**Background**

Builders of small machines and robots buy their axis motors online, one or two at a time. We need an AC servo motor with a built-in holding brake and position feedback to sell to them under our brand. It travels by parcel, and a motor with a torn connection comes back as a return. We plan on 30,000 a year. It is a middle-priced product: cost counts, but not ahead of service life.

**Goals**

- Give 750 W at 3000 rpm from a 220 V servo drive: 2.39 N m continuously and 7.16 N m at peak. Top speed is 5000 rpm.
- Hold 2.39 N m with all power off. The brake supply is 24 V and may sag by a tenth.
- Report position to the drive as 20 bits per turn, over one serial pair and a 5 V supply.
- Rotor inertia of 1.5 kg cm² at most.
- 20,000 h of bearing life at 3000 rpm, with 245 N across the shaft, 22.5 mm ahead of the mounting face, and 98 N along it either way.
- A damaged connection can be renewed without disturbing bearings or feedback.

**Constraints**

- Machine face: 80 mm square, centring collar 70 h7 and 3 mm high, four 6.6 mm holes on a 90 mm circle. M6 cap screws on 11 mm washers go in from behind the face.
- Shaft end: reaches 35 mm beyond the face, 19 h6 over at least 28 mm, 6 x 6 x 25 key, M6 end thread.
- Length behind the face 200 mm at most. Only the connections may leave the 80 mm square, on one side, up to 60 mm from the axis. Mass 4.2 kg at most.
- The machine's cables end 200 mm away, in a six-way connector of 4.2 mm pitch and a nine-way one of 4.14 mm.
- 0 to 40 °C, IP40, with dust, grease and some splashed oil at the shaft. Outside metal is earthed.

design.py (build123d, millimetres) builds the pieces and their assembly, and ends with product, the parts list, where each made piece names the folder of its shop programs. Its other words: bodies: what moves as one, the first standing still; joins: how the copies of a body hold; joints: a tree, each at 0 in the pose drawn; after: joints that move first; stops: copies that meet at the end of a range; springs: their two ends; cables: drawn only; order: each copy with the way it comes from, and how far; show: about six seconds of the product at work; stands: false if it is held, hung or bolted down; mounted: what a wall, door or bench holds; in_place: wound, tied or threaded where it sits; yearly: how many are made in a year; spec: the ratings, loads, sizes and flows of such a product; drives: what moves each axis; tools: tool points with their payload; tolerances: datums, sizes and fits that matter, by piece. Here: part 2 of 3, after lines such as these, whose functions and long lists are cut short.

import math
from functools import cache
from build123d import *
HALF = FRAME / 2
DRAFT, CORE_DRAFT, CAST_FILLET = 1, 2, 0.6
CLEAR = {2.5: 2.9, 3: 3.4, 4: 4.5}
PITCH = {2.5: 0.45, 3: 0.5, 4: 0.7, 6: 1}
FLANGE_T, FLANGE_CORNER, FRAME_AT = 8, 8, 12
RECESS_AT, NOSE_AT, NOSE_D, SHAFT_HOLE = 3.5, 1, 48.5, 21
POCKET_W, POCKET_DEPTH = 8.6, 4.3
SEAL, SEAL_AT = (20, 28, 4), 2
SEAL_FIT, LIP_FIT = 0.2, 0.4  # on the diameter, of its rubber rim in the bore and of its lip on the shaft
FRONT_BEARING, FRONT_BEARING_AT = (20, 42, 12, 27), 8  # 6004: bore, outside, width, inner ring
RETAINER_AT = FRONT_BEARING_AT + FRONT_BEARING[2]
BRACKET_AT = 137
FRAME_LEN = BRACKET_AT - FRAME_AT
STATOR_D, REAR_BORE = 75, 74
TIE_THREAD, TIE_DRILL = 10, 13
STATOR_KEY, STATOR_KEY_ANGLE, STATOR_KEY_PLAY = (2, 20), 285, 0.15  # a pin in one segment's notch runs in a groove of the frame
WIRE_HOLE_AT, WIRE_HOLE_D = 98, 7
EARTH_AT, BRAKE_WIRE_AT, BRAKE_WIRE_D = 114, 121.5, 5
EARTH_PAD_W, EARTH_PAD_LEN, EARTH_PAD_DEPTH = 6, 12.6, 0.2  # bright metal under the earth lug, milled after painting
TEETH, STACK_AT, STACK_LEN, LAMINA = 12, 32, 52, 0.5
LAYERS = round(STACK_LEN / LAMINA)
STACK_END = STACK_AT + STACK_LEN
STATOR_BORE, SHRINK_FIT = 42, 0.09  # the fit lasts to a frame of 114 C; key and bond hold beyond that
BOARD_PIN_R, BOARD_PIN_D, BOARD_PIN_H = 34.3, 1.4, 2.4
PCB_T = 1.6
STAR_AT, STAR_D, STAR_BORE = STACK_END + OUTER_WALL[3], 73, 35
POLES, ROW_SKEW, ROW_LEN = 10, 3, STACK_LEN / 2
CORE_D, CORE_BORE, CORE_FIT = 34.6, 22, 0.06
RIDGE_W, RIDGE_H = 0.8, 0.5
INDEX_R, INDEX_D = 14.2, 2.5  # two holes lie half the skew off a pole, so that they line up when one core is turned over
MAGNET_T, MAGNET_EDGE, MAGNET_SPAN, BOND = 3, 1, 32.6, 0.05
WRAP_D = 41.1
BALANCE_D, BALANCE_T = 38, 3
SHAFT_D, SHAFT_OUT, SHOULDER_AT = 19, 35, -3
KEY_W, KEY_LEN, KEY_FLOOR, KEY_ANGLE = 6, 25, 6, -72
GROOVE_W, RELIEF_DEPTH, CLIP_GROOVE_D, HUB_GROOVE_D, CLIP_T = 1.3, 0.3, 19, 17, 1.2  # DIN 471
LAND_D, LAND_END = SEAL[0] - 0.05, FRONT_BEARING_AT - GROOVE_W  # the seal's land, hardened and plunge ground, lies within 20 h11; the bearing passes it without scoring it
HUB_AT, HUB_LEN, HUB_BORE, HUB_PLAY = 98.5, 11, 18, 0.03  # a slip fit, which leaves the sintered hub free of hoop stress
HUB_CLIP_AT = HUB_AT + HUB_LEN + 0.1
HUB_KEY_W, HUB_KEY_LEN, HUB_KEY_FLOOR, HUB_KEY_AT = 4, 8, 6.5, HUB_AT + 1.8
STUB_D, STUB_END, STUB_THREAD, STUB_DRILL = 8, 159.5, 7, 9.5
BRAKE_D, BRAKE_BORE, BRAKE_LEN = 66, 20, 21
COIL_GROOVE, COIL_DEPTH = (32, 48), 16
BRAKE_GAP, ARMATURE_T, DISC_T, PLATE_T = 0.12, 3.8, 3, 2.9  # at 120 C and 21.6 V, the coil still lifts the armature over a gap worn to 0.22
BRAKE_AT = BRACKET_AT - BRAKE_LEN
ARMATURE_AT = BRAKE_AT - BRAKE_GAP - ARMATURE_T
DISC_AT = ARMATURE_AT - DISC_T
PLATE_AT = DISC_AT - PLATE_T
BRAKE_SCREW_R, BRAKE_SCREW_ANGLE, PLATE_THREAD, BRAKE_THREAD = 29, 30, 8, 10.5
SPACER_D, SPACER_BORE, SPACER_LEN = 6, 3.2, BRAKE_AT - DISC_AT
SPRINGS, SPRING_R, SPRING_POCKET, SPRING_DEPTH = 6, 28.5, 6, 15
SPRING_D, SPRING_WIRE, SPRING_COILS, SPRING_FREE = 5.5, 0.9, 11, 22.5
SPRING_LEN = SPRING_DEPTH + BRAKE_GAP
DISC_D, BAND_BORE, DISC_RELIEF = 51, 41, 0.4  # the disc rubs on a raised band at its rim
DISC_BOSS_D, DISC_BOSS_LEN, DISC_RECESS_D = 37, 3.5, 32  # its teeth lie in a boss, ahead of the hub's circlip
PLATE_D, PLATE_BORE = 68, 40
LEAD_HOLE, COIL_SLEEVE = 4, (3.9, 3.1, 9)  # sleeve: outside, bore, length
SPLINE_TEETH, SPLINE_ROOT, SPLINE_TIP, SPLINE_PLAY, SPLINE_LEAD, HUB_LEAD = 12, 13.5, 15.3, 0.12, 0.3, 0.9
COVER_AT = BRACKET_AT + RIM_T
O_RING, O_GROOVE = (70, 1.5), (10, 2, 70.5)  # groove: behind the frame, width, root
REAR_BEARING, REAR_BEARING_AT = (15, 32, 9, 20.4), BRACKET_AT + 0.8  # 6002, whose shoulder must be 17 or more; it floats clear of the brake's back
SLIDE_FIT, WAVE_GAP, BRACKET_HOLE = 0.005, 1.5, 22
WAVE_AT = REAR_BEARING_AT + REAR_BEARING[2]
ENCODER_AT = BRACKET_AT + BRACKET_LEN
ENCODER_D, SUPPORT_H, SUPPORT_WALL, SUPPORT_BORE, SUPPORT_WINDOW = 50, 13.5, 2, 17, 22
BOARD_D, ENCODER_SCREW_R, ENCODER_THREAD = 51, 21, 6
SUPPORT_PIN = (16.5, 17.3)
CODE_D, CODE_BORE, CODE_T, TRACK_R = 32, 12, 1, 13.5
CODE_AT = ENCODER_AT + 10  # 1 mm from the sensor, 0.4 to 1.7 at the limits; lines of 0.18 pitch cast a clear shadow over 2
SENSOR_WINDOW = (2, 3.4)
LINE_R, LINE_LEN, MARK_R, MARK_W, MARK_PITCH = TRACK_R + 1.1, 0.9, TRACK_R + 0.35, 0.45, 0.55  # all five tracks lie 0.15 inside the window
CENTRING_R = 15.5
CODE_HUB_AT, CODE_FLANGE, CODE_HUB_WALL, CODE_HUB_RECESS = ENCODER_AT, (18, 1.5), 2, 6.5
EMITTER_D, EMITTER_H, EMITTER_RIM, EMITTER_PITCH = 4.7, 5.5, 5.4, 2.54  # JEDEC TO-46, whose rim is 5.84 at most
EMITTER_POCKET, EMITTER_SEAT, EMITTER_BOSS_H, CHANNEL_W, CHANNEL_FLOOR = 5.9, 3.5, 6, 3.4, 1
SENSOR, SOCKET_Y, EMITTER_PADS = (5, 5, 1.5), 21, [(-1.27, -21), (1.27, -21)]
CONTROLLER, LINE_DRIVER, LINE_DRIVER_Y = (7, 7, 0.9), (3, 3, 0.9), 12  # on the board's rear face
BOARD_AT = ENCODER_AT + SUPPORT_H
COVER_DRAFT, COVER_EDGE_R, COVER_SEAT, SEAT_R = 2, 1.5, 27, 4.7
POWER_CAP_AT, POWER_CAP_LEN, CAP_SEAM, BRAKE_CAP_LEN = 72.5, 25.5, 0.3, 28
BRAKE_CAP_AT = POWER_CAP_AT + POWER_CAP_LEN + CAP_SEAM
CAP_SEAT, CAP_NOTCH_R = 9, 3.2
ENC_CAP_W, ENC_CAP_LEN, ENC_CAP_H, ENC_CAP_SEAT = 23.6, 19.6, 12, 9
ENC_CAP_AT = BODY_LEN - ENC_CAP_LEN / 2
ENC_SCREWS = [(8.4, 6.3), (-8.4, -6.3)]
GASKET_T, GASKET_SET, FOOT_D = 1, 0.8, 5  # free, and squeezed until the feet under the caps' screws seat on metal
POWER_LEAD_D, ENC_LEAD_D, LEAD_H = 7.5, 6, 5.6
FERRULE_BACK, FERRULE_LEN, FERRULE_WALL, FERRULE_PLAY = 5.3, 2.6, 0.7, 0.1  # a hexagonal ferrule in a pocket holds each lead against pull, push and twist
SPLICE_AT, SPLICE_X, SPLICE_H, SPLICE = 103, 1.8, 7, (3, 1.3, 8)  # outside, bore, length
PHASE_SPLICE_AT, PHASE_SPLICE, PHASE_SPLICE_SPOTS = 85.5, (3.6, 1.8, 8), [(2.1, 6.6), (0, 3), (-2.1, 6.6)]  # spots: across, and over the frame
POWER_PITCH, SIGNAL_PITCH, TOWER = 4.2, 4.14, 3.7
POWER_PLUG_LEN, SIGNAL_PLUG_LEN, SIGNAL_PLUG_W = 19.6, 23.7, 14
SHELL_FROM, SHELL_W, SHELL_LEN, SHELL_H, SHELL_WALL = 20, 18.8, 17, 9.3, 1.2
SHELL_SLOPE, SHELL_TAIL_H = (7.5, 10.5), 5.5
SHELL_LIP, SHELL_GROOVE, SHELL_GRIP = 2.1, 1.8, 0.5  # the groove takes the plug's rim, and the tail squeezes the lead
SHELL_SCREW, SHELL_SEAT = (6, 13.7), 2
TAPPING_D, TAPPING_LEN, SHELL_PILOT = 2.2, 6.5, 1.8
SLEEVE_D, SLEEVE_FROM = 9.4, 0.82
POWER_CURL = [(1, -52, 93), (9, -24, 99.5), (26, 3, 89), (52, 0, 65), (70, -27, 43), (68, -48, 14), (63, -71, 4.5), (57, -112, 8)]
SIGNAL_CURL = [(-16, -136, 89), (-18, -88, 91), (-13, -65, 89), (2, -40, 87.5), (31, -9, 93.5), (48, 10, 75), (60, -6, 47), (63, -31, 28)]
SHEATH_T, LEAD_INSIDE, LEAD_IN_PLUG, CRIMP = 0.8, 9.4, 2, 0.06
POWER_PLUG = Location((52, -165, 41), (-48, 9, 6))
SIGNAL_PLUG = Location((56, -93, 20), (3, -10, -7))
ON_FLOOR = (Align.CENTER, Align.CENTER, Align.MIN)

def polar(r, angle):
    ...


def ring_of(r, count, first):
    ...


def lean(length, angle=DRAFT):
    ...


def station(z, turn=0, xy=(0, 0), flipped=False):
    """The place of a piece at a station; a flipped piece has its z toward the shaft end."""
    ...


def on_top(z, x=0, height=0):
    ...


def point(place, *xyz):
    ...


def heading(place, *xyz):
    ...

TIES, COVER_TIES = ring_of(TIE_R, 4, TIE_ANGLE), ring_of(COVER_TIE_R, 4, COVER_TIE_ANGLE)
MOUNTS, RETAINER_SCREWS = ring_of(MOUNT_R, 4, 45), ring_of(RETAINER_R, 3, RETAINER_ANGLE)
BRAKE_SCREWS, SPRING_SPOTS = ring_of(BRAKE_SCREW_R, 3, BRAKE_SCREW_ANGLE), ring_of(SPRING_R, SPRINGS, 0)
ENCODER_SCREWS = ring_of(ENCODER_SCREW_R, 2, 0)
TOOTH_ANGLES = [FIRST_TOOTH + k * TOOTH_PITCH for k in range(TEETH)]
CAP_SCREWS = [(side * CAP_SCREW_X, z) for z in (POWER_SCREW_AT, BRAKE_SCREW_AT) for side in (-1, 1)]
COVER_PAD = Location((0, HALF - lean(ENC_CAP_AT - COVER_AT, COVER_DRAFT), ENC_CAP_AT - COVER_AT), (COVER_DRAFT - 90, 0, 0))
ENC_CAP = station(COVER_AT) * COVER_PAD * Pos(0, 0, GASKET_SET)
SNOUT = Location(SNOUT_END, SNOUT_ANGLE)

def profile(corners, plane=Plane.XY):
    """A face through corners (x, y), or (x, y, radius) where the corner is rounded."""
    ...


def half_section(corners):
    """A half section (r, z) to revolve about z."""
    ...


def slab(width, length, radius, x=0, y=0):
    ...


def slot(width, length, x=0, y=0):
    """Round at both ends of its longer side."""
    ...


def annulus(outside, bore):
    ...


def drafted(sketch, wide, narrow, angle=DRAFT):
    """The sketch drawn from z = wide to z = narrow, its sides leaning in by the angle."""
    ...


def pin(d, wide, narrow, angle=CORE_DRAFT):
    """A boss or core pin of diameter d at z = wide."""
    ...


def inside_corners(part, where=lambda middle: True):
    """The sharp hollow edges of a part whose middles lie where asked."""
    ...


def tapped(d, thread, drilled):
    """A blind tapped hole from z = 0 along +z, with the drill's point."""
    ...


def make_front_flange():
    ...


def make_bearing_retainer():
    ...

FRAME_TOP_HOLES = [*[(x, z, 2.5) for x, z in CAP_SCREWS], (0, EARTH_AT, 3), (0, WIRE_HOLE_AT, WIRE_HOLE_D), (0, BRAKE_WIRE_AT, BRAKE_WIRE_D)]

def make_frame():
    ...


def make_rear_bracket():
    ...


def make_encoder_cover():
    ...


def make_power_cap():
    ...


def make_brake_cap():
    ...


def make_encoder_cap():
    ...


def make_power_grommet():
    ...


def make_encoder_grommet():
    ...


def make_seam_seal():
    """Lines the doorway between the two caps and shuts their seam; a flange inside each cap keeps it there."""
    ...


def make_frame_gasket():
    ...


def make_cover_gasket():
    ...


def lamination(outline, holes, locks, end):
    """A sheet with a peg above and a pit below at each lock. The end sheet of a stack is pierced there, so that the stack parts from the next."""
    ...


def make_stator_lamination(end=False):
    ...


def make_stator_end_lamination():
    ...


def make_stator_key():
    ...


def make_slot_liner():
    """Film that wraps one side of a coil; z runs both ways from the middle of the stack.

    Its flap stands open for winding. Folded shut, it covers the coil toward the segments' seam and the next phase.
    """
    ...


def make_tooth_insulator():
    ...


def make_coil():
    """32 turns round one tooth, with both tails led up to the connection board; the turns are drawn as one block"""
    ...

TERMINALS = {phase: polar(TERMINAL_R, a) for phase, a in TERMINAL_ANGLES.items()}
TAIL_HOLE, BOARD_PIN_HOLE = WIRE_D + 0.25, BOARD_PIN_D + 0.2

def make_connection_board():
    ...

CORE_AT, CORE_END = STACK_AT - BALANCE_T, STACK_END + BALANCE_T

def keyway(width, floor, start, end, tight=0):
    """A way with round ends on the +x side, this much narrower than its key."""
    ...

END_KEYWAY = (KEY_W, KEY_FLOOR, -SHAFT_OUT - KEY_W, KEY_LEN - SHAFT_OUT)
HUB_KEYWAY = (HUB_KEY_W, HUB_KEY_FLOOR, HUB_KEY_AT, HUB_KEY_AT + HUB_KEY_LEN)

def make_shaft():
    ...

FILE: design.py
def make_shaft_key():
    with BuildPart() as key:
        add(keyway(*END_KEYWAY))
        split(bisect_by=Plane.XY.offset(-SHAFT_OUT))
    return key.part


def make_hub_key():
    with BuildPart() as key:
        add(keyway(*HUB_KEYWAY))
    return key.part


def rotor_outline():
    with BuildSketch() as outline:
        Circle(CORE_D / 2)
        with PolarLocations(CORE_D / 2, POLES, 180 / POLES):  # ridges that space the magnets
            RectangleRounded(2 * RIDGE_H, RIDGE_W, 0.25)
    return outline.sketch


INDEX_SPOTS = ring_of(INDEX_R, 2, ROW_SKEW / 2)
ROTOR_LOCKS = [*ring_of(INDEX_R, 2, 720 / POLES), *ring_of(INDEX_R, 2, -720 / POLES)]


def make_rotor_lamination(end=False):
    return lamination(rotor_outline(), [([(0, 0)], CORE_BORE), (INDEX_SPOTS, INDEX_D)], ROTOR_LOCKS, end)


def make_rotor_end_lamination():
    return make_rotor_lamination(end=True)


def magnet_outline():
    inner, half = CORE_D / 2 + BOND, MAGNET_SPAN / 2
    with BuildSketch() as outline:
        with BuildLine():
            ThreePointArc(polar(inner, half), (inner, 0), polar(inner, -half))
            Line(polar(inner, -half), polar(inner + MAGNET_EDGE, -half))
            ThreePointArc(polar(inner + MAGNET_EDGE, -half), (inner + MAGNET_T, 0), polar(inner + MAGNET_EDGE, half))
            Line(polar(inner + MAGNET_EDGE, half), polar(inner, half))
        make_face()
    return outline.sketch


def make_magnet():
    with BuildPart() as magnet:
        extrude(magnet_outline(), ROW_LEN)
    return magnet.part


def make_magnet_wrap():
    with BuildPart() as wrap:
        with BuildSketch():
            add(annulus(WRAP_D, CORE_D + 2 * MAGNET_EDGE - 0.4))
            with PolarLocations(0, POLES):
                add(magnet_outline(), mode=Mode.SUBTRACT)
        extrude(amount=ROW_LEN)
    return wrap.part


def washer(outside, bore, thickness):
    with BuildPart() as ring:
        extrude(annulus(outside, bore), thickness)
    return ring.part


def make_balance_ring():
    return washer(BALANCE_D, CORE_BORE, BALANCE_T)


# ---------------------------------------------------------------- brake

BRAKE_SECTION = [(BRAKE_BORE / 2, 0), (COIL_GROOVE[0] / 2, 0), (COIL_GROOVE[0] / 2, COIL_DEPTH), (COIL_GROOVE[1] / 2, COIL_DEPTH), (COIL_GROOVE[1] / 2, 0), (BRAKE_D / 2, 0),
                 (BRAKE_D / 2, BRAKE_LEN - 0.6), (BRAKE_D / 2 - 0.25, BRAKE_LEN - 0.6), (BRAKE_D / 2 - 0.85, BRAKE_LEN), (BRAKE_BORE / 2, BRAKE_LEN)]


def make_brake_body():
    with BuildPart() as body:
        revolve(half_section(BRAKE_SECTION), Axis.Z)
        with Locations(*SPRING_SPOTS):
            Hole(SPRING_POCKET / 2, depth=SPRING_DEPTH)
        for x, y in BRAKE_SCREWS:
            with Locations((x, y, 0)):
                add(tapped(3, PLATE_THREAD, BRAKE_LEN), mode=Mode.SUBTRACT)
            with Locations((x, y, BRAKE_LEN)):
                Hole(3 / 2, depth=BRAKE_THREAD)
        with Locations(Location((0, BRAKE_D / 2, BRAKE_WIRE_AT - BRAKE_AT), (-90, 0, 0))):
            Hole(LEAD_HOLE / 2, depth=(BRAKE_D - COIL_GROOVE[1]) / 2 + 1)
    return body.part


def make_brake_coil():
    """1420 turns of 0.236 wire, 70 ohm, potted 1 mm below the pole faces; drawn as one block"""
    return washer(COIL_GROOVE[1] - 0.4, COIL_GROOVE[0] + 0.4, COIL_DEPTH - 1)


def make_coil_sleeve():
    return washer(*COIL_SLEEVE)


def armature_outline():
    with BuildSketch() as outline:
        Circle(BRAKE_D / 2)
        with PolarLocations(BRAKE_SCREW_R + 3, 3, BRAKE_SCREW_ANGLE):  # the spacers take the brake's torque here
            SlotCenterToCenter(6, SPACER_D + 0.3, mode=Mode.SUBTRACT)
        fillet([v for v in outline.vertices() if v.X ** 2 + v.Y ** 2 > (BRAKE_D / 2 - 0.1) ** 2 and abs(v.Y) > 1], 2)
    return outline.sketch


def make_armature():
    with BuildPart() as armature:
        extrude(armature_outline(), ARMATURE_T)
        Hole(BRAKE_BORE / 2)
    return armature.part


def make_counter_plate():
    with BuildPart() as plate:
        extrude(annulus(PLATE_D, PLATE_BORE), PLATE_T)
        with Locations(*BRAKE_SCREWS):
            Hole(CLEAR[3] / 2)
    return plate.part


def spline_outline(play=0):
    pitch = 360 / SPLINE_TEETH
    flanks = [(SPLINE_ROOT, -0.31), (SPLINE_TIP, -0.19), (SPLINE_TIP, 0.19), (SPLINE_ROOT, 0.31)]
    with BuildSketch() as outline:
        Polygon(*[polar(r, pitch * (k + share)) for k in range(SPLINE_TEETH) for r, share in flanks], align=None)
        fillet(outline.vertices(), 0.6)
        if play:
            offset(amount=play)
    return outline.sketch


def make_friction_disc(stock=0):
    """The teeth have a lead-in on both sides."""
    rim, band, boss, recess = DISC_D / 2, BAND_BORE / 2, DISC_BOSS_D / 2, DISC_RECESS_D / 2
    web_front, web_rear = DISC_RELIEF, DISC_T - DISC_RELIEF
    with BuildPart() as disc:
        revolve(half_section([
            (0, -DISC_BOSS_LEN), (boss - 0.2, -DISC_BOSS_LEN), (boss, web_front, 0.5), (band - DISC_RELIEF, web_front), (band + stock, -stock), (rim, -stock),
            (rim, DISC_T + stock), (band + stock, DISC_T + stock), (band - DISC_RELIEF, web_rear), (recess + 0.5, web_rear), (recess + 0.3, 0), (0, 0)]), Axis.Z)
        extrude(spline_outline(SPLINE_PLAY), 2 * DISC_BOSS_LEN, both=True, mode=Mode.SUBTRACT)
        chamfer([e for e in disc.edges().filter_by(Plane.XY) if e.length < DISC_D], SPLINE_LEAD)
    return disc.part


def hub_bore(d=HUB_BORE):
    top = HUB_KEY_FLOOR + HUB_KEY_W + 0.3
    with BuildSketch() as bore:
        Circle(d / 2)
        add(slab(top, HUB_KEY_W + 0.02, 0.25, top / 2))
    return bore.sketch


def hub_lead_in():
    """What the upper punch takes off the teeth, where they meet the disc."""
    crest, foot = SPLINE_TIP - 0.3 - HUB_LEAD, HUB_LEN - HUB_LEAD
    with BuildPart() as ring:
        revolve(half_section([(crest, HUB_LEN), (crest + HUB_LEAD, foot), (SPLINE_TIP + 1, foot), (SPLINE_TIP + 1, HUB_LEN)]), Axis.Z)
    return ring.part


def make_brake_hub():
    with BuildPart() as hub:
        extrude(spline_outline(), HUB_LEN)
        add(hub_lead_in(), mode=Mode.SUBTRACT)
        extrude(hub_bore(), HUB_LEN, mode=Mode.SUBTRACT)
    return hub.part


def make_brake_spacer():
    return washer(SPACER_D, SPACER_BORE, SPACER_LEN)


def make_brake_spring():
    """Drawn as a tube of its fitted length"""
    return washer(SPRING_D, SPRING_D - 2 * SPRING_WIRE, SPRING_LEN)


# ---------------------------------------------------------------- encoder

CODE_SEAT, CODE_HUB_LEN, CODE_HUB_DEPTH = CODE_AT - CODE_HUB_AT, CODE_AT + CODE_T - CODE_HUB_AT, STUB_END - CODE_HUB_AT
CODE_HUB_D = CODE_BORE - 0.06


def make_encoder_hub():
    r, rim, c = CODE_HUB_D / 2, CODE_FLANGE[0] / 2, 0.3
    with BuildPart() as hub:
        revolve(half_section([
            (STUB_D / 2 + c, 0), (r - c, 0), (r, c), (r, CODE_SEAT - CODE_FLANGE[1]), (rim, CODE_SEAT - CODE_FLANGE[1]), (rim, CODE_SEAT), (r, CODE_SEAT),
            (r, CODE_HUB_LEN - c), (r - c, CODE_HUB_LEN), (CODE_HUB_RECESS / 2, CODE_HUB_LEN), (CODE_HUB_RECESS / 2, CODE_HUB_DEPTH + CODE_HUB_WALL),
            (CLEAR[3] / 2, CODE_HUB_DEPTH + CODE_HUB_WALL), (CLEAR[3] / 2, CODE_HUB_DEPTH), (STUB_D / 2, CODE_HUB_DEPTH), (STUB_D / 2, c)]), Axis.Z)
    return hub.part


def make_code_disc():
    """Glass, with a ring to centre it by, a position track, an index mark and three commutation tracks; 64 of the 512 lines are drawn"""
    with BuildPart() as disc:
        revolve(half_section([(CODE_BORE / 2, 0.3), (CODE_BORE / 2 + 0.3, 0), (CODE_D / 2, 0), (CODE_D / 2, CODE_T), (CODE_BORE / 2, CODE_T)]), Axis.Z)
        with BuildSketch(Plane.XY.offset(CODE_T)):
            add(annulus(2 * CENTRING_R + 0.1, 2 * CENTRING_R - 0.1))
            with PolarLocations(LINE_R, 64):
                Rectangle(LINE_LEN, 0.7)
            with Locations((MARK_R, 0)):
                Rectangle(MARK_W, 0.7)
            for phase in range(3):
                with PolarLocations(0, POLES // 2, phase * 240 / POLES):
                    SlotArc(Edge.make_circle(MARK_R - MARK_PITCH * (phase + 1), start_angle=0, end_angle=360 / POLES), MARK_W)
        extrude(amount=-0.1, mode=Mode.SUBTRACT)
    return disc.part


def make_encoder_support():
    r, pilot = ENCODER_D / 2, BRACKET_HOLE / 2 - 0.1
    with BuildPart() as support:
        revolve(half_section([(r, 0), (r - lean(SUPPORT_H), SUPPORT_H), (r - SUPPORT_WALL, SUPPORT_H), (r - SUPPORT_WALL - lean(SUPPORT_H), SUPPORT_WALL, 0.8),
                         (SUPPORT_BORE / 2 + 0.1, SUPPORT_WALL), (SUPPORT_BORE / 2, -1.5), (pilot - 0.3, -1.5), (pilot, -1.2), (pilot, 0)]), Axis.Z)
        add(drafted(slab(SUPPORT_WINDOW, ENCODER_D + 10, 2), SUPPORT_H, SUPPORT_WALL, CORE_DRAFT), mode=Mode.SUBTRACT)
        with Locations(*ENCODER_SCREWS):
            add(pin(6.8, 1, SUPPORT_H, DRAFT))
            add(pin(CLEAR[2.5] + 0.4, SUPPORT_H, 0, DRAFT), mode=Mode.SUBTRACT)
        with Locations((0, -TRACK_R)):
            add(pin(EMITTER_POCKET + 3, 1, EMITTER_BOSS_H, DRAFT))
            add(pin(EMITTER_POCKET + 0.1, EMITTER_BOSS_H, EMITTER_SEAT, DRAFT), mode=Mode.SUBTRACT)
        # The emitter's leads leave its base through this channel, which also takes its tab.
        add(drafted(slot(CHANNEL_W, 11, 0, -TRACK_R - 3.6), EMITTER_BOSS_H, CHANNEL_FLOOR, DRAFT), mode=Mode.SUBTRACT)
        with Locations(SUPPORT_PIN):  # lets the board on one way only
            add(pin(BOARD_PIN_D, SUPPORT_H, SUPPORT_H + PCB_T, DRAFT))
    return support.part


EMITTER_HOLE, BOARD_SCREW_HOLE = 0.8, 2.7


def make_encoder_board():
    with BuildPart() as board:
        Cylinder(BOARD_D / 2, PCB_T, align=ON_FLOOR)
        for spots, d in ((ENCODER_SCREWS, BOARD_SCREW_HOLE), ([SUPPORT_PIN], BOARD_PIN_HOLE), (EMITTER_PADS, EMITTER_HOLE)):
            with Locations(*spots):
                Hole(d / 2)
    return board.part


def make_emitter():
    with BuildPart() as emitter:
        rim, can, lens, rim_t, shoulder = EMITTER_RIM / 2, EMITTER_D / 2, 2, 0.3, EMITTER_H - 1.4
        revolve(half_section([(0, 0), (rim, 0), (rim, rim_t), (can, rim_t), (can, shoulder), (lens, shoulder), (lens, EMITTER_H, 1.3), (0, EMITTER_H)]), Axis.Z)
        with Locations((0, -rim)):
            Box(1, 2, rim_t, align=ON_FLOOR)
    return emitter.part


def make_photo_sensor():
    with BuildPart() as sensor:
        Box(*SENSOR, align=ON_FLOOR)
        with Locations((0, 0, SENSOR[2])):
            Box(*SENSOR_WINDOW, 0.2, mode=Mode.SUBTRACT)
    return sensor.part


def make_chip(width, length, height):
    """The small parts round it on the board are left out"""
    with BuildPart() as chip:
        Box(width, length, height, align=ON_FLOOR)
    return chip.part


def make_board_socket():
    """JST GH, five ways, side entry; its mouth faces +y."""
    with BuildPart() as socket:
        Box(9.5, 4.1, 4.25, align=ON_FLOOR)
        with Locations((0, 1, 0.6)):
            Box(7.6, 4.1, 3, align=ON_FLOOR, mode=Mode.SUBTRACT)
    return socket.part


def make_board_plug():
    with BuildPart() as plug:
        with Locations((0, 1.8, 0.6)):
            Box(7.64, 5.7, 3, align=ON_FLOOR)
    return plug.part


# ---------------------------------------------------------------- plugs

def towers(pitch, columns, rows, length):
    """The contact towers of a plug, from its face at y = 0, each with a socket contact."""
    with BuildPart() as block:
        with BuildSketch(Plane.XZ):
            with GridLocations(pitch, pitch, columns, rows):
                RectangleRounded(TOWER, TOWER, 0.6)
        extrude(amount=-length)
        with BuildSketch(Plane.XZ):
            with GridLocations(pitch, pitch, columns, rows):
                RectangleRounded(2.7, 2.7, 0.8)
                add(annulus(1.9, 1.2), mode=Mode.SUBTRACT)
        extrude(amount=2 - length, mode=Mode.SUBTRACT)
    return block.part


def latch(under, start, end):
    """A rocking latch under a plug's body, with its hook at the front."""
    root = (start + end) / 2 + 1
    with BuildPart() as lever:
        extrude(profile([(start, -under - 2.6), (start + 1.2, -under - 0.9), (start + 2.4, -under - 0.9), (start + 2.4, -under - 2.2), (root, -under - 2.2), (root, 0.5 - under),
                         (root + 1.4, 0.5 - under), (root + 1.4, -under - 2.2), (end, -under - 3), (end, -under - 4.2), (root, -under - 3.4), (start, -under - 3.4)], Plane.YZ), 2, both=True)
    return lever.part


def make_power_plug():
    with BuildPart() as plug:
        add(towers(POWER_PITCH, 3, 2, 9.6))
        with Locations((0, (9.6 + POWER_PLUG_LEN) / 2, 0)):
            Box(13.8, POWER_PLUG_LEN - 9.6, 9.6)
        with Locations((0, POWER_PLUG_LEN - 1, 0)):
            Box(15.6, 2, 10.8)
        add(latch(4.8, 5.5, POWER_PLUG_LEN))
        with Locations((-3.4, 13, -6.6), (3.4, 13, -6.6)):  # guards beside the latch
            Box(1, 3, 4)
        with Locations(Location((0, POWER_PLUG_LEN, 0), (-90, 0, 0))):  # the cores' crimps are drawn as one socket
            Hole(POWER_LEAD_D / 2, depth=LEAD_IN_PLUG)
    return plug.part


def make_signal_plug():
    with BuildPart() as plug:
        add(towers(SIGNAL_PITCH, 3, 3, 9))
        with Locations((0, (9 + SIGNAL_PLUG_LEN) / 2, 0)):
            Box(SIGNAL_PLUG_W, SIGNAL_PLUG_LEN - 9, SIGNAL_PLUG_W)
        with Locations((0, SIGNAL_PLUG_LEN - 0.7, 0)):
            Box(SIGNAL_PLUG_W + 1.6, 1.4, SIGNAL_PLUG_W + 1.6)
        add(latch(SIGNAL_PLUG_W / 2, 4, SHELL_FROM - 1.5))
        with Locations(Location((0, SIGNAL_PLUG_LEN, 0), (-90, 0, 0))):
            Hole(ENC_LEAD_D / 2, depth=LEAD_IN_PLUG)
    return plug.part


@cache
def shell_skin():
    start, end = SHELL_SLOPE
    x, y = SHELL_SCREW
    with BuildPart() as skin:
        add(drafted(slab(SHELL_W, SHELL_LEN, 0.6, 0, SHELL_LEN / 2), 0, SHELL_H))
        extrude(profile([(start, SHELL_H), (end, SHELL_TAIL_H), (SHELL_LEN, SHELL_TAIL_H), (SHELL_LEN, SHELL_H)], Plane.YZ), SHELL_W, both=True, mode=Mode.SUBTRACT)
        add(drafted(slab(12.5, 2.2, 0.3), SHELL_H, SHELL_H - 1), mode=Mode.SUBTRACT)
        with Locations((x, y)):
            add(pin(4.7, SHELL_TAIL_H, SHELL_SEAT), mode=Mode.SUBTRACT)
    return skin.part


SHELL_MOUTH = SIGNAL_PLUG_W / 2 + 0.1


def shell_mouth(length):
    """Room for half of the plug's body, this far to both sides of the shell's front."""
    return drafted(slab(2 * SHELL_MOUTH + 0.3, 2 * length, 0.3), 0, SHELL_MOUTH)


def make_clamp_shell():
    """One of two like halves, each with a seat for a screw's head and a pilot hole for the other half's screw."""
    x, y = SHELL_SCREW
    roof, back = SHELL_H - SHELL_WALL, SHELL_SLOPE[0] - 0.5
    with BuildPart() as shell:
        add(shell_skin())
        add(drafted(slab(SHELL_W - 2 * SHELL_WALL, SHELL_GROOVE, 0.3, 0, SHELL_LIP + SHELL_GROOVE / 2), 0, roof), mode=Mode.SUBTRACT)
        add(shell_mouth(back), mode=Mode.SUBTRACT)
        add(drafted(slab(2 * SHELL_MOUTH - 1, 5, 0.5, 0, back), 0, SHELL_TAIL_H - SHELL_WALL), mode=Mode.SUBTRACT)
        with Locations(Location((0, SHELL_LEN, 0), (-90, 0, 0))):
            Hole((ENC_LEAD_D - SHELL_GRIP) / 2, depth=SHELL_LEN - back)
        with Locations((x, y)):
            Hole(TAPPING_D / 2 + 0.15)
        with Locations((-x, y)):
            add(pin(SHELL_PILOT, 0, SHELL_TAIL_H, 0.6), mode=Mode.SUBTRACT)
        fillet(inside_corners(shell.part), 0.3)
    return shell.part

def lead_path(outlet, curl, plug, back, straight):
    """Straight out of a cap, round the curl, and straight into the back of a plug."""
    out, into = point(outlet, 0, 0, LEAD_H), point(plug, 0, back + straight, 0)
    with BuildLine() as path:
        Line(point(outlet, 0, -LEAD_INSIDE, LEAD_H), out)
        Spline(out, *curl, into, tangents=(heading(outlet, 0, 1, 0), heading(plug, 0, -1, 0)))
        Line(into, point(plug, 0, back - LEAD_IN_PLUG, 0))
    return path.wire()


POWER_OUTLET, SIGNAL_OUTLET = on_top(POWER_CAP_AT, height=GASKET_SET), ENC_CAP * SNOUT
POWER_PATH = lead_path(POWER_OUTLET, POWER_CURL, POWER_PLUG, POWER_PLUG_LEN, 0.5)
SIGNAL_PATH = lead_path(SIGNAL_OUTLET, SIGNAL_CURL, SIGNAL_PLUG, SIGNAL_PLUG_LEN, SHELL_FROM + SHELL_LEN + 0.5 - SIGNAL_PLUG_LEN)


def hose(path, outside, bore):
    with BuildPart() as tube:
        sweep(Plane(path @ 0, z_dir=path % 0) * annulus(outside, bore), path)
    return tube.part


def make_power_lead():
    return hose(POWER_PATH, POWER_LEAD_D, POWER_LEAD_D - 2 * SHEATH_T)


def make_signal_lead():
    """The sheath, with the waist that the clamp shell squeezes into it."""
    start = SHELL_SLOPE[0] + 1.5
    with BuildPart() as lead:
        add(hose(SIGNAL_PATH, ENC_LEAD_D, ENC_LEAD_D - 2 * SHEATH_T))
        with Locations(SIGNAL_PLUG * Location((0, SHELL_FROM + start, 0), (-90, 0, 0))):
            add(washer(ENC_LEAD_D + 1, ENC_LEAD_D - SHELL_GRIP + CRIMP, SHELL_LEN + 0.1 - start), mode=Mode.SUBTRACT)
    return lead.part


def make_ferrule(lead):
    """Crimped to a hexagon, 0.3 deep into the sheath; the dent is left out"""
    with BuildPart() as ferrule:
        with BuildSketch() as outline:
            RegularPolygon(lead / 2 + FERRULE_WALL, 6, major_radius=False, rotation=30)
            fillet(outline.vertices(), 1)
        extrude(amount=FERRULE_LEN)
        Hole((lead - CRIMP) / 2)
    return ferrule.part


def make_brake_splice():
    return washer(*SPLICE)


def make_phase_splice():
    return washer(*PHASE_SPLICE)


def make_shrink_sleeve():
    return hose(POWER_PATH.edges().sort_by(SortBy.LENGTH)[-1].trim(SLEEVE_FROM, 1), SLEEVE_D, POWER_LEAD_D)


# ---------------------------------------------------------------- standard parts

CAP_HEADS, PAN_HEADS = {3: (5.5, 2.5), 4: (7, 3)}, {TAPPING_D: (4.2, 1.8), 2.5: (5, 2.1), 3: (5.6, 2.4)}
LOCK_WASHERS = {2.5: (5.1, 2.6, 0.6), 3: (5.6, 3.1, 1), 4: (7, 4.1, 1.2)}  # outside, bore, thickness
LOCK_T = {d: size[2] for d, size in LOCK_WASHERS.items()}


def shank(d, length):
    return [(0, -length), (0.38 * d, -length), (d / 2, 0.12 * d - length), (d / 2, 0)]


def make_cap_screw(d, length):
    head, key = CAP_HEADS[d]
    with BuildPart() as screw:
        revolve(half_section([*shank(d, length), (head / 2, 0), (head / 2, 0.9 * d), (head / 2 - 0.1 * d, d), (0, d)]), Axis.Z)
        with BuildSketch(Plane.XY.offset(d)):
            RegularPolygon(key / 2, 6, major_radius=False)
        extrude(amount=-0.55 * d, mode=Mode.SUBTRACT)
    return screw.part


def make_pan_screw(d, length):
    head, height = PAN_HEADS[d]
    stem = [(0, -length), (0.2, -length), (d / 2, 0.8 * d - length), (d / 2, 0)] if d == TAPPING_D else shank(d, length)
    with BuildPart() as screw:
        revolve(half_section([*stem, (head / 2, 0), (head / 2, height, 0.6 * height), (0, height)]), Axis.Z)
        with BuildSketch(Plane.XY.offset(height)):
            Rectangle(0.55 * head, 0.14 * head)
            Rectangle(0.14 * head, 0.55 * head)
        extrude(amount=-0.6 * height, mode=Mode.SUBTRACT)
    return screw.part


def make_inner_ring(bore, outside, width, ring):
    with BuildPart() as inner:
        extrude(annulus(ring, bore), width)
    return inner.part


def make_outer_ring(bore, outside, width, ring):
    with BuildPart() as outer:
        r, land, shield = outside / 2, outside / 2 - (outside - bore) / 6, ring / 2 + 0.1
        revolve(half_section([(shield, 0.3), (land, 0.3), (land, 0), (r - 0.3, 0), (r, 0.3), (r, width - 0.3), (r - 0.3, width), (land, width), (land, width - 0.3), (shield, width - 0.3)]), Axis.Z)
    return outer.part


def make_shaft_seal():
    """Its open side, at z = 0, faces out, so that oil from outside presses the lip shut; the steel case in the rubber is left out"""
    rim, edge, width, wall = (SEAL[1] + SEAL_FIT) / 2, (LAND_D - LIP_FIT) / 2, SEAL[2], 1.2
    with BuildPart() as seal:
        revolve(half_section([
            (rim - wall, 0), (rim - 0.5, 0), (rim, 0.6), (rim, width, 0.3), (edge + 1.3, width), (edge, 1), (edge + 0.7, 0.4),
            (edge + 1.9, width - wall, 0.3), (rim - wall, width - wall, 0.3)]), Axis.Z)
    return seal.part


def make_circlip(groove):
    with BuildPart() as clip:
        with BuildSketch():
            with Locations((-0.5, 0)):
                Circle(groove / 2 + 2.1)
            with Locations((groove / 2 + 1.6, 2.8), (groove / 2 + 1.6, -2.8)):
                Circle(2.1)
                Circle(1, mode=Mode.SUBTRACT)
            Circle(groove / 2, mode=Mode.SUBTRACT)
            with Locations((groove / 2 + 1.5, 0)):
                Rectangle(6, 2, mode=Mode.SUBTRACT)
        extrude(amount=CLIP_T)
    return clip.part


def make_wave_spring():
    """Three waves, 2.8 high when free, which press with 40 N as fitted; drawn 0.1 into the bearing and the bracket"""
    strip = 0.3
    rise = WAVE_GAP + 0.2 - strip
    waves = [[(*polar(r, a), rise / 2 * (1 + math.cos(math.radians(3 * a))) - 0.1) for a in range(0, 121, 15)] for r in (REAR_BEARING[1] / 2 - 3.5, REAR_BEARING[1] / 2 - 0.5)]
    with BuildPart() as spring:
        wave = Face.make_surface_from_curves(*[Edge.make_spline([Vector(p) for p in points], [Vector(0, 1), Vector(polar(1, 210))]) for points in waves])
        with PolarLocations(0, 3):
            add(Solid.extrude(wave, (0, 0, strip)))
    return spring.part


def make_o_ring():
    with BuildPart() as ring:
        Torus((O_RING[0] + O_RING[1]) / 2, O_RING[1] / 2)
    return ring.part


LUG_T, LUG_LEN, LUG_BARREL = 0.8, 9, 3.2


def make_earth_lug():
    with BuildPart() as lug:
        with BuildSketch():
            Circle(2.8)
            with Locations((0, 3)):
                Rectangle(LUG_BARREL, 6)
            Circle(1.6, mode=Mode.SUBTRACT)
        extrude(amount=LUG_T)
        with Locations(Location((0, LUG_LEN - 2.25, LUG_BARREL / 2), (90, 0, 0))):
            Cylinder(LUG_BARREL / 2 - 0.05, 4.5)
    return lug.part


if __name__ == "__main__":
    def turning(z, turn=0, flipped=False):
        return station(z, KEY_ANGLE + turn, flipped=flipped)

    def in_core(row, layer):
        """The rear core is the front one turned over."""
        return turning(STACK_END - layer * LAMINA, ROW_SKEW, flipped=True) if row else turning(STACK_AT + layer * LAMINA)

    def screws(spots, z, forward=False):
        """Screws whose heads bear at a station; their shanks point to the rear, or forward."""
        return [station(z, xy=spot, flipped=not forward) for spot in spots]

    stator_lamination, rotor_lamination, magnet, wrap = make_stator_lamination(), make_rotor_lamination(), make_magnet(), make_magnet_wrap()
    insulator, liner, coil, balance_ring = make_tooth_insulator(), make_slot_liner(), make_coil(), make_balance_ring()
    spacer, spring, shell = make_brake_spacer(), make_brake_spring(), make_clamp_shell()
    tie_screw, cover_screw, brake_screw, plate_screw = make_cap_screw(4, 16), make_cap_screw(4, 35), make_cap_screw(3, 25), make_cap_screw(3, 16)
    retainer_screw, cap_screw, board_screw, shell_screw = make_pan_screw(3, 20), make_pan_screw(2.5, 14), make_pan_screw(2.5, 20), make_pan_screw(TAPPING_D, TAPPING_LEN)
    stator_end, rotor_end = make_stator_end_lamination(), make_rotor_end_lamination()
    lock_washer = {d: washer(*size) for d, size in LOCK_WASHERS.items()}
    stack_middle, row_layers = STACK_AT + STACK_LEN / 2, LAYERS // 2
    pad = station(COVER_AT) * COVER_PAD
    shells = [SIGNAL_PLUG * Location((0, SHELL_FROM, 0), (0, turn, 0)) for turn in (0, 180)]
    socket = station(BOARD_AT + PCB_T, xy=(0, SOCKET_Y))
    in_grip, brake_splice, phase_splice = Location((0, -FERRULE_BACK, LEAD_H), (90, 0, 0)), make_brake_splice(), make_phase_splice()
    cap_seats = [*[on_top(z, x, GASKET_SET + CAP_SEAT) for x, z in CAP_SCREWS], *[ENC_CAP * Pos(x, y, ENC_CAP_SEAT) for x, y in ENC_SCREWS]]
    earth = on_top(EARTH_AT, height=-EARTH_PAD_DEPTH)

    assembly = Compound(children=[
        station(FRAME_AT) * make_frame(),  # Frame-1
        station(0) * make_front_flange(),  # Front flange-1
        station(BRACKET_AT) * make_rear_bracket(),  # Rear bracket-1
        station(COVER_AT) * make_encoder_cover(),  # Encoder cover-1
        *[place * tie_screw for place in screws(TIES, POCKET_DEPTH) + screws(TIES, COVER_AT + LOCK_T[4], True)],  # Shield screw, thread lock
        *[place * lock_washer[4] for place in screws(TIES, COVER_AT, True) + screws(COVER_TIES, COVER_AT + COVER_SEAT, True)],  # Lock washer M4
        *[place * cover_screw for place in screws(COVER_TIES, COVER_AT + COVER_SEAT + LOCK_T[4], True)],  # Cover screw
        station(BRACKET_AT + O_GROOVE[0] + O_GROOVE[1] / 2) * make_o_ring(),  # Cover O-ring-1
        station(SEAL_AT) * make_shaft_seal(),  # Shaft seal-1
        station(RETAINER_AT) * make_bearing_retainer(),  # Bearing retainer-1
        *[place * retainer_screw for place in screws(RETAINER_SCREWS, RECESS_AT)],  # Retainer screw, thread lock
        station(FRONT_BEARING_AT) * make_outer_ring(*FRONT_BEARING),  # Front bearing outer ring-1
        station(FRONT_BEARING_AT) * make_inner_ring(*FRONT_BEARING),  # Front bearing inner ring-1
        station(REAR_BEARING_AT) * make_outer_ring(*REAR_BEARING),  # Rear bearing outer ring-1
        station(REAR_BEARING_AT) * make_inner_ring(*REAR_BEARING),  # Rear bearing inner ring-1
        station(WAVE_AT) * make_wave_spring(),  # Wave spring-1
        *[station(STACK_AT + k * LAMINA, a) * stator_lamination for a in TOOTH_ANGLES for k in range(LAYERS - 1)],  # Stator lamination
        *[station(STACK_END - LAMINA, a) * stator_end for a in TOOTH_ANGLES],  # Stator end lamination
        station(STACK_END - STATOR_KEY[1], xy=polar((STATOR_D + SHRINK_FIT) / 2, STATOR_KEY_ANGLE)) * make_stator_key(),  # Stator key-1
        *[station(stack_middle, a, flipped=other) * liner for a in TOOTH_ANGLES for other in (False, True)],  # Slot liner
        *[station(z, a, flipped=z == STACK_AT) * insulator for a in TOOTH_ANGLES for z in (STACK_AT, STACK_END)],  # Tooth insulator
        *[station(stack_middle, a) * coil for a in TOOTH_ANGLES],  # Stator coil
        station(STAR_AT) * make_connection_board(),  # Connection board-1
        turning(0) * make_shaft(),  # Shaft-1
        turning(0) * make_shaft_key(),  # Shaft key-1
        turning(FRONT_BEARING_AT - CLIP_T) * make_circlip(CLIP_GROOVE_D),  # Circlip-1
        *[in_core(row, k) * rotor_lamination for row in (0, 1) for k in range(row_layers - 1)],  # Rotor lamination
        *[in_core(row, row_layers - 1) * rotor_end for row in (0, 1)],  # Rotor end lamination
        *[turning(STACK_AT + row * ROW_LEN, row * ROW_SKEW + k * 360 / POLES) * magnet for row in (0, 1) for k in range(POLES)],  # Rotor magnet
        *[turning(STACK_AT + row * ROW_LEN, row * ROW_SKEW) * wrap for row in (0, 1)],  # Magnet wrap
        *[turning(z) * balance_ring for z in (CORE_AT, STACK_END)],  # Balance ring
        turning(0) * make_hub_key(),  # Hub key-1
        turning(HUB_AT) * make_brake_hub(),  # Brake hub-1
        turning(HUB_CLIP_AT + GROOVE_W - CLIP_T) * make_circlip(HUB_GROOVE_D),  # Hub circlip-1
        turning(DISC_AT) * make_friction_disc(),  # Friction disc-1
        station(BRAKE_AT) * make_brake_body(),  # Brake magnet body-1
        station(BRAKE_AT + 1) * make_brake_coil(),  # Brake coil-1
        Location((0, -BRAKE_WIRE_AT, HALF + COIL_GROOVE[1] / 2)) * make_coil_sleeve(),  # Coil lead sleeve-1
        station(ARMATURE_AT) * make_armature(),  # Brake armature-1
        station(PLATE_AT) * make_counter_plate(),  # Counter plate-1
        *[station(DISC_AT, xy=spot) * spacer for spot in BRAKE_SCREWS],  # Brake spacer
        *[station(BRAKE_AT - BRAKE_GAP, xy=spot) * spring for spot in SPRING_SPOTS],  # Brake spring
        *[place * plate_screw for place in screws(BRAKE_SCREWS, PLATE_AT)],  # Plate screw, thread lock
        *[place * brake_screw for place in screws(BRAKE_SCREWS, ENCODER_AT, True)],  # Brake screw, thread lock
        station(ENCODER_AT) * make_encoder_support(),  # Encoder support-1
        station(ENCODER_AT + EMITTER_SEAT, xy=(0, -TRACK_R)) * make_emitter(),  # Emitter-1
        turning(CODE_HUB_AT) * make_encoder_hub(),  # Encoder hub-1
        turning(CODE_AT) * make_code_disc(),  # Encoder disc-1
        turning(STUB_END + CODE_HUB_WALL) * make_cap_screw(3, 8),  # Hub screw, thread lock-1
        station(BOARD_AT) * make_encoder_board(),  # Encoder board-1
        station(BOARD_AT, xy=(0, -TRACK_R), flipped=True) * make_photo_sensor(),  # Photo sensor-1
        station(BOARD_AT + PCB_T) * make_chip(*CONTROLLER),  # Controller-1
        station(BOARD_AT + PCB_T, xy=(0, LINE_DRIVER_Y)) * make_chip(*LINE_DRIVER),  # Line driver-1
        socket * make_board_socket(),  # Board socket-1
        socket * make_board_plug(),  # Board plug-1
        *[place * board_screw for place in screws(ENCODER_SCREWS, BOARD_AT + PCB_T, True)],  # Board screw, thread lock
        earth * make_earth_lug(),  # Earth lug-1
        earth * Pos(0, 0, LUG_T) * lock_washer[3],  # Lock washer-1
        earth * Pos(0, 0, LUG_T + LOCK_T[3]) * make_pan_screw(3, 5),  # Earth screw-1
        on_top(POWER_CAP_AT) * make_frame_gasket(),  # Frame gasket-1
        POWER_OUTLET * make_power_grommet(),  # Power grommet-1
        POWER_OUTLET * make_power_cap(),  # Power cap-1
        on_top(BRAKE_CAP_AT - CAP_SEAM / 2, height=GASKET_SET) * make_seam_seal(),  # Seam seal-1
        *[station(SPLICE_AT, xy=(side * SPLICE_X, HALF + SPLICE_H)) * brake_splice for side in (-1, 1)],  # Brake wire splice
        *[station(PHASE_SPLICE_AT, xy=(x, HALF + height)) * phase_splice for x, height in PHASE_SPLICE_SPOTS],  # Phase splice
        on_top(BRAKE_CAP_AT, height=GASKET_SET) * make_brake_cap(),  # Brake cap-1
        pad * make_cover_gasket(),  # Cover gasket-1
        SIGNAL_OUTLET * make_encoder_grommet(),  # Encoder grommet-1
        ENC_CAP * make_encoder_cap(),  # Encoder cap-1
        *[seat * lock_washer[2.5] for seat in cap_seats],  # Cap washer
        *[seat * Pos(0, 0, LOCK_T[2.5]) * cap_screw for seat in cap_seats],  # Cap screw, thread lock
        Location() * make_power_lead(),  # Power lead-1
        Location() * make_signal_lead(),  # Signal lead-1
        POWER_OUTLET * in_grip * make_ferrule(POWER_LEAD_D),  # Power ferrule-1
        SIGNAL_OUTLET * in_grip * make_ferrule(ENC_LEAD_D),  # Signal ferrule-1
        POWER_PLUG * make_power_plug(),  # Power plug-1
        Location() * make_shrink_sleeve(),  # Shrink sleeve-1
        SIGNAL_PLUG * make_signal_plug(),  # Signal plug-1
        *[place * shell for place in shells],  # Clamp shell
        *[place * Pos(*SHELL_SCREW, SHELL_SEAT) * shell_screw for place in shells],  # Shell screw
    ])

# ---------------------------------------------------------------- product

FRONT, REAR, UP, DOWN = [0, 1, 0], [0, -1, 0], [0, 0, 1], [0, 0, -1]
RUN_OUT, GROUND_RUN_OUT = 0.04, 0.02  # across the zone, so that each axis lies within half of it


def spot(x, y, z):
    """A point beside the shaft's axis, at a station."""
    return Vector(x, -z, HALF + y)


def radial(angle):
    return heading(station(0, angle), 1, 0, 0)


def cable(d, colour, points, first, last):
    """A lead through points; it leaves along first and arrives along last."""
    points = [Vector(p) for p in points]
    ways = [Vector(first), *[(b - a).normalized() + (c - b).normalized() for a, b, c in zip(points, points[1:], points[2:])], Vector(last)]
    return {"d": d, "finish": colour, "through": [["frame", list(p), list(w.normalized())] for p, w in zip(points, ways)]}


def core(path, r, angle):
    """Points of one core from the plug to the cap, inside the sheath; it lies at this angle where the sheath ends."""
    across, points = Vector(0, 0, 1).cross(path % 0).normalized() * -1, []
    for k in range(41):
        along = path % (k / 40)
        across = (across - along * across.dot(along)).normalized()
        x, y = polar(r, angle)
        points.append(path @ (k / 40) + across * x + across.cross(along) * y)
    return points[::-1]


def copies(name, count, first=1):
    return [f"{name}-{k}" for k in range(first, first + count)]


def put(names, way, travel=40):
    return {"put": [names] if isinstance(names, str) else names, "from": list(way), "travel": travel}


def made(folder, material, finish, **more):
    return {"folder": folder, "material": material, "finish": finish, **more}


def bought(name, material, finish, grams, **more):
    return {"bought": name, "material": material, "finish": finish, "grams": grams, **more}


def thread(d, start, end):
    return {"male": False, "d": d, "pitch": PITCH[d], "from": list(start), "to": list(end)}


def fit(d, z, size, ra=1.6, run_out=RUN_OUT):
    """A round face that runs true with its piece's datums."""
    return {"at": [d / 2, 0, z], "size": size, "position": run_out, "ra": ra}


def level(r, z, within=0.05):
    """A flat face that is held this close to its place along the shaft."""
    return {"at": [r, 0, z], "place": within}


STACKS = [[*copies("Stator lamination", LAYERS - 1, 1 + k * (LAYERS - 1)), f"Stator end lamination-{k + 1}"] for k in range(TEETH)]
CORES = [[*copies("Rotor lamination", LAYERS // 2 - 1, 1 + k * (LAYERS // 2 - 1)), f"Rotor end lamination-{k + 1}"] for k in (0, 1)]
CORE, MAGNETS = CORES[0] + CORES[1], copies("Rotor magnet", 2 * POLES)
KEYED_STACK = STACKS[TOOTH_ANGLES.index(STATOR_KEY_ANGLE)]
CAP_FIXINGS, CAP_WASHERS = copies("Cap screw, thread lock", 6), copies("Cap washer", 6)
PLUG_WAY, SHELL_WAY, SHELL_UP, CAP_UP = heading(POWER_PLUG, 0, 1, 0), heading(SIGNAL_PLUG, 0, 1, 0), heading(SIGNAL_PLUG, 0, 0, 1), heading(ENC_CAP, 0, 0, 1)
BLACK, STEEL, ELECTRICAL, PBT = "black paint", "blackened steel", "electrical steel M400-50A", "PBT-GF30 V0"
CAP_BLACK = "#26282c plastic"

POWER_CORE_R, SIGNAL_CORE_R = 1.85, 1.2
PHASE_COLOURS, SPLICE_MIDDLE = ("red plastic", "white plastic", "black plastic"), PHASE_SPLICE_AT + PHASE_SPLICE[2] / 2
# The lead's PVC cores end in the splices under the power cap; from there on, into the hot winding space, the stator has leads of its own.
phase_wires = [
    cable(1.8, colour, [*core(POWER_PATH, POWER_CORE_R, angle), spot(x, HALF + height, PHASE_SPLICE_AT), spot(x, HALF + height, SPLICE_MIDDLE)], PLUG_WAY, REAR)
    for (x, height), angle, colour in zip(PHASE_SPLICE_SPOTS, (-30, -90, -150), PHASE_COLOURS)]
stator_leads = [
    cable(1.5, colour, [spot(x, HALF + height, SPLICE_MIDDLE), spot(x, HALF + height, PHASE_SPLICE_AT + PHASE_SPLICE[2]), spot(0.55 * x, HALF, WIRE_HOLE_AT + ahead), spot(0.55 * x, HALF - 5, WIRE_HOLE_AT + ahead),
                        spot(0.7 * tx, ty + 6, WIRE_HOLE_AT + 2.5), spot(tx, ty, STAR_AT + PCB_T)], REAR, FRONT)
    for (x, height), (tx, ty), ahead, colour in zip(PHASE_SPLICE_SPOTS, TERMINALS.values(), (0.7, -1, 0.7), PHASE_COLOURS)]
earth_wire = cable(1.8, "green plastic", [*core(POWER_PATH, POWER_CORE_R, 90), spot(0, HALF + 9, PHASE_SPLICE_AT), spot(0, HALF + 8.8, PHASE_SPLICE_AT + PHASE_SPLICE[2] - 1),
                                          spot(0, HALF + 6, WIRE_HOLE_AT + 0.5), spot(0, HALF - EARTH_PAD_DEPTH + LUG_BARREL / 2, EARTH_AT - LUG_LEN)], PLUG_WAY, REAR)
brake_wires = [
    cable(1.3, colour, [*core(POWER_PATH, POWER_CORE_R, 90 - 60 * side), spot(2.3 * side, HALF + 9.2, PHASE_SPLICE_AT), spot(2.3 * side, HALF + 9.1, SPLICE_MIDDLE + 3), spot(2 * side, HALF + 7.3, WIRE_HOLE_AT - 2),
                        *[spot(SPLICE_X * side, HALF + SPLICE_H, SPLICE_AT + SPLICE[2] * k / 2) for k in range(-1, 4)],
                        spot(0.7 * side, HALF - 1, BRAKE_WIRE_AT), spot(0.7 * side, BRAKE_D / 2, BRAKE_WIRE_AT), spot(0.7 * side, COIL_GROOVE[1] / 2 - 0.2, BRAKE_WIRE_AT)], PLUG_WAY, DOWN)
    for side, colour in ((-1, "yellow plastic"), (1, "blue plastic"))]
# The signal cores lie in a loop round the encoder, so that the cover can be drawn off to reach their plug: (angle, station).
LOOP_R, LOOP = 30.4, [(74, ENC_CAP_AT - 0.4), (45, 166), (17, 165), (10, 168.5), (17, 172), (45, 171.5), (76, BOARD_AT + PCB_T + 2.2)]
signal_wires = [
    cable(0.8, colour, [*core(SIGNAL_PATH, SIGNAL_CORE_R, 90 - 72 * k), point(ENC_CAP, 1.1 * k, 0.3 * k, 0), spot(1.1 * k, HALF - 4.6, ENC_CAP_AT),
                        *[spot(*polar(LOOP_R + k, angle), z) for angle, z in LOOP], spot(-1.25 * k, SOCKET_Y + 4.65, BOARD_AT + PCB_T + 2.1)], SHELL_WAY, DOWN)
    for k, colour in zip(range(-2, 3), ("white plastic", "red plastic", "blue plastic", "brown plastic", "grey plastic"))]
emitter_wires = [
    cable(0.7, colour, [spot(dx, dy - TRACK_R, ENCODER_AT + EMITTER_SEAT), spot(dx, -TRACK_R - 3.5, ENCODER_AT + CHANNEL_FLOOR + 0.5), spot(dx, y, ENCODER_AT + EMITTER_SEAT + 1), spot(x, y, BOARD_AT)], FRONT, REAR)
    for (dx, dy), (x, y), colour in zip(ring_of(EMITTER_PITCH / 2, 2, 225), EMITTER_PADS, ("red plastic", "black plastic"))]

product = {
    "name": "AC servo motor 750 W with holding brake",
    "yearly": 30000,
    "pieces": {
        "Frame": made("frame", "aluminium 6063-T6", BLACK, threads=[
            *[thread(4, (x, y, z), (x, y, abs(z - TIE_THREAD))) for x, y in TIES for z in (0, FRAME_LEN)],
            *[thread(d, (x, HALF, z - FRAME_AT), (x, HALF - 4, z - FRAME_AT)) for x, z, d in FRAME_TOP_HOLES if d in PITCH]]),
        "Front flange": made("front_flange", "aluminium A380", BLACK),
        "Rear bracket": made("rear_bracket", "aluminium A380", BLACK),
        "Encoder cover": made("encoder_cover", "aluminium A380", BLACK),
        "Bearing retainer": made("bearing_retainer", "mild steel S235", "zinc steel"),
        "Stator lamination": made("stator_lamination", ELECTRICAL, "steel"),
        "Stator end lamination": made("stator_end_lamination", ELECTRICAL, "steel"),
        "Slot liner": made("slot_liner", "PET", "white plastic", set=True),
        "Tooth insulator": made("tooth_insulator", PBT, "#e8dfc0 plastic"),
        "Connection board": made("connection_board", "FR4", "green plastic"),
        "Shaft": made("shaft", "steel C45", "steel"),
        "Rotor lamination": made("rotor_lamination", ELECTRICAL, "steel"),
        "Rotor end lamination": made("rotor_end_lamination", ELECTRICAL, "steel"),
        "Balance ring": made("balance_ring", "aluminium 5052-H32", "aluminium"),
        "Brake hub": made("brake_hub", "sintered steel", "steel"),
        "Friction disc": made("friction_disc", "bakelite", "#5a4630 plastic"),  # resin-bonded friction lining, static friction 0.35 and 0.25 at the least
        "Brake magnet body": made("brake_body", "sintered steel", "steel"),  # pressed from soft iron powder
        "Brake armature": made("brake_armature", "steel DC01", STEEL),
        "Counter plate": made("counter_plate", "steel DC01", STEEL),
        "Brake spacer": made("brake_spacer", "free-cutting steel 11SMnPb30", "zinc steel"),
        "Brake spring": made("brake_spring", "spring steel", "steel"),
        "Encoder hub": made("encoder_hub", "aluminium 6061-T6", "aluminium"),
        "Encoder support": made("encoder_support", PBT, "black plastic"),
        "Encoder board": made("encoder_board", "FR4", "green plastic"),
        "Power cap": made("power_cap", PBT, CAP_BLACK),
        "Brake cap": made("brake_cap", PBT, CAP_BLACK),
        "Encoder cap": made("encoder_cap", PBT, CAP_BLACK),
        "Frame gasket": made("frame_gasket", "rubber NBR", "black rubber"),
        "Cover gasket": made("cover_gasket", "rubber NBR", "black rubber"),
        "Power grommet": made("power_grommet", "rubber NBR", "black rubber"),
        "Encoder grommet": made("encoder_grommet", "rubber NBR", "black rubber"),
        "Seam seal": made("seam_seal", "rubber NBR", "black rubber"),
        "Clamp shell": made("clamp_shell", "PA6-GF30", "black plastic"),
        "Stator coil": bought("enamelled copper winding wire 0.95, class F, 32 turns", "copper", "copper", 29),
        "Brake coil": bought("enamelled copper winding wire 0.236, 1420 turns, potted: 24 V 8.2 W coil of the 2.8 N m brake", "copper", "copper", 76),
        "Coil lead sleeve": bought("glass-fibre sleeving 3 x 0.4, 9 long", "glass fibre epoxy", "white plastic", 0.1),
        "Rotor magnet": bought("NdFeB arc magnet N42SH 26 x 10 x 3", "NdFeB", "nickel", 4.9),
        "Magnet wrap": bought("glass-fibre epoxy banding tape", "glass fibre epoxy", "#d9c77a plastic", 3),
        "Front bearing outer ring": {"bought": "BEARING 6004", "clearance": "C3"},  # both bearings are shielded and greased for life, and C3 for their tight, warm seats
        "Front bearing inner ring": {"bought": "BEARING 6004", "clearance": "C3"},
        "Rear bearing outer ring": {"bought": "BEARING 6002", "clearance": "C3"},
        "Rear bearing inner ring": {"bought": "BEARING 6002", "clearance": "C3"},
        "Shaft seal": bought("radial shaft seal VC 20 x 28 x 4, NBR on a steel case", "rubber NBR", "black rubber", 2),  # against dust, grease and splashed oil; its lip is greased at assembly
        "Wave spring": bought("bearing preload wave washer 25 x 31 x 0.3, 2.8 high", "spring steel", "steel", 0.6, flexible=True),
        "Circlip": bought("circlip DIN 471 20 x 1.2", "spring steel", STEEL, 1.3, flexible=True),
        "Hub circlip": bought("circlip DIN 471 18 x 1.2", "spring steel", STEEL, 1.1, flexible=True),
        "Stator key": {"bought": "ISO2338 2x20"},
        "Shaft key": bought("parallel key DIN 6885 AB 6 x 6 x 25", "steel C45", "steel", 7),
        "Hub key": bought("parallel key DIN 6885 A 4 x 4 x 8", "steel C45", "steel", 0.9),
        "Encoder disc": bought("chrome-on-glass encoder code disc 32 x 12 x 1, 512 lines, index, U V W for 10 poles", "glass", "clear", 1.7),
        "Emitter": bought("infrared LED 850 nm 20 mA, TO-46 with collimating lens and sleeved leads", "steel", "brass", 0.3),
        "Photo sensor": bought("optical encoder photodiode array with amplifiers, sine, cosine, index and U V W outputs, QFN 5 x 5", "epoxy", "black plastic", 0.1),
        "Controller": bought("microcontroller with two 12-bit converters, quadrature counter and flash, 125 C, QFN 7 x 7", "epoxy", "black plastic", 0.1),
        "Line driver": bought("RS-485 transceiver, 125 C, DFN 3 x 3", "epoxy", "black plastic", 0.03),
        "Board socket": bought("JST SM05B-GHS-TB socket", "PA6", "white plastic", 0.2),
        "Board plug": bought("JST GHR-05V-S plug", "PA6", "white plastic", 0.1),
        "Earth lug": bought("crimp ring terminal M3, 0.75 mm2", "copper", "tin", 0.5),
        "Power plug": bought("Mini-Fit Jr. plug, 6 ways, 600 V 9 A, with contacts", "PA6", "black plastic", 3),
        "Signal plug": bought("Mini-Universal Mate-N-Lok plug, 9 ways, with contacts", "PA6", "black plastic", 4),
        "Power lead": bought("PVC cable 4 x 0.75 + 2 x 0.3 mm2, 600 V, 105 C, 7.5 across, 330 long", "PVC", "#2b2d30 plastic", 24),
        "Signal lead": bought("shielded PVC cable 2 x 2 x 0.13 mm2 (AWG 26) with drain wire, 30 V, 105 C, 6 across, 320 long", "PVC", "#2b2d30 plastic", 14),
        "Power ferrule": bought("hexagon crimp ferrule for 7.5 cable, 2.6 long", "brass C260", "tin", 0.4),
        "Signal ferrule": bought("hexagon crimp ferrule for 6 cable, 2.6 long", "brass C260", "tin", 0.3),
        "Brake wire splice": bought("crimp splice band 4 wide, 0.3 mm2, insulated by heat-shrink sleeve 8 long", "polyolefin", "white plastic", 0.2),
        "Phase splice": bought("crimp splice band 4 wide, 0.75 mm2, insulated by heat-shrink sleeve 8 long, 600 V, 125 C", "polyolefin", "white plastic", 0.3),
        "Shrink sleeve": bought("heat-shrink tube 12 to 6, 55 long", "rubber", "black rubber", 1.5),
        "Cover O-ring": {"bought": "ORING 70x1.5", "material": "rubber NBR"},  # squeezed a sixth, and fitted with silicone grease
        "Lock washer": bought("spring washer DIN 7980 M3", "spring steel", STEEL, 0.1),
        "Lock washer M4": bought("spring washer DIN 7980 M4, captive on its screw", "spring steel", STEEL, 0.2),
        "Cap washer": bought("spring washer DIN 127 B M2.5, captive on its screw", "spring steel", STEEL, 0.1),
        "Shield screw, thread lock": {"bought": "ISO4762 M4x16", "finish": STEEL},
        "Cover screw": {"bought": "ISO4762 M4x35", "finish": STEEL},
        "Brake screw, thread lock": {"bought": "ISO4762 M3x25", "finish": STEEL},
        "Plate screw, thread lock": {"bought": "ISO4762 M3x16", "finish": STEEL},
        "Hub screw, thread lock": {"bought": "ISO4762 M3x8", "finish": STEEL},
        "Retainer screw, thread lock": {"bought": "ISO7045 M3x20", "finish": STEEL},
        "Earth screw": {"bought": "ISO7045 M3x5", "finish": "nickel"},
        "Cap screw, thread lock": {"bought": "ISO7045 M2.5x14", "finish": STEEL},
        "Board screw, thread lock": {"bought": "ISO7045 M2.5x20", "finish": "nickel"},
        "Shell screw": {"bought": "TAPPING 2.2x6.5", "finish": STEEL}},
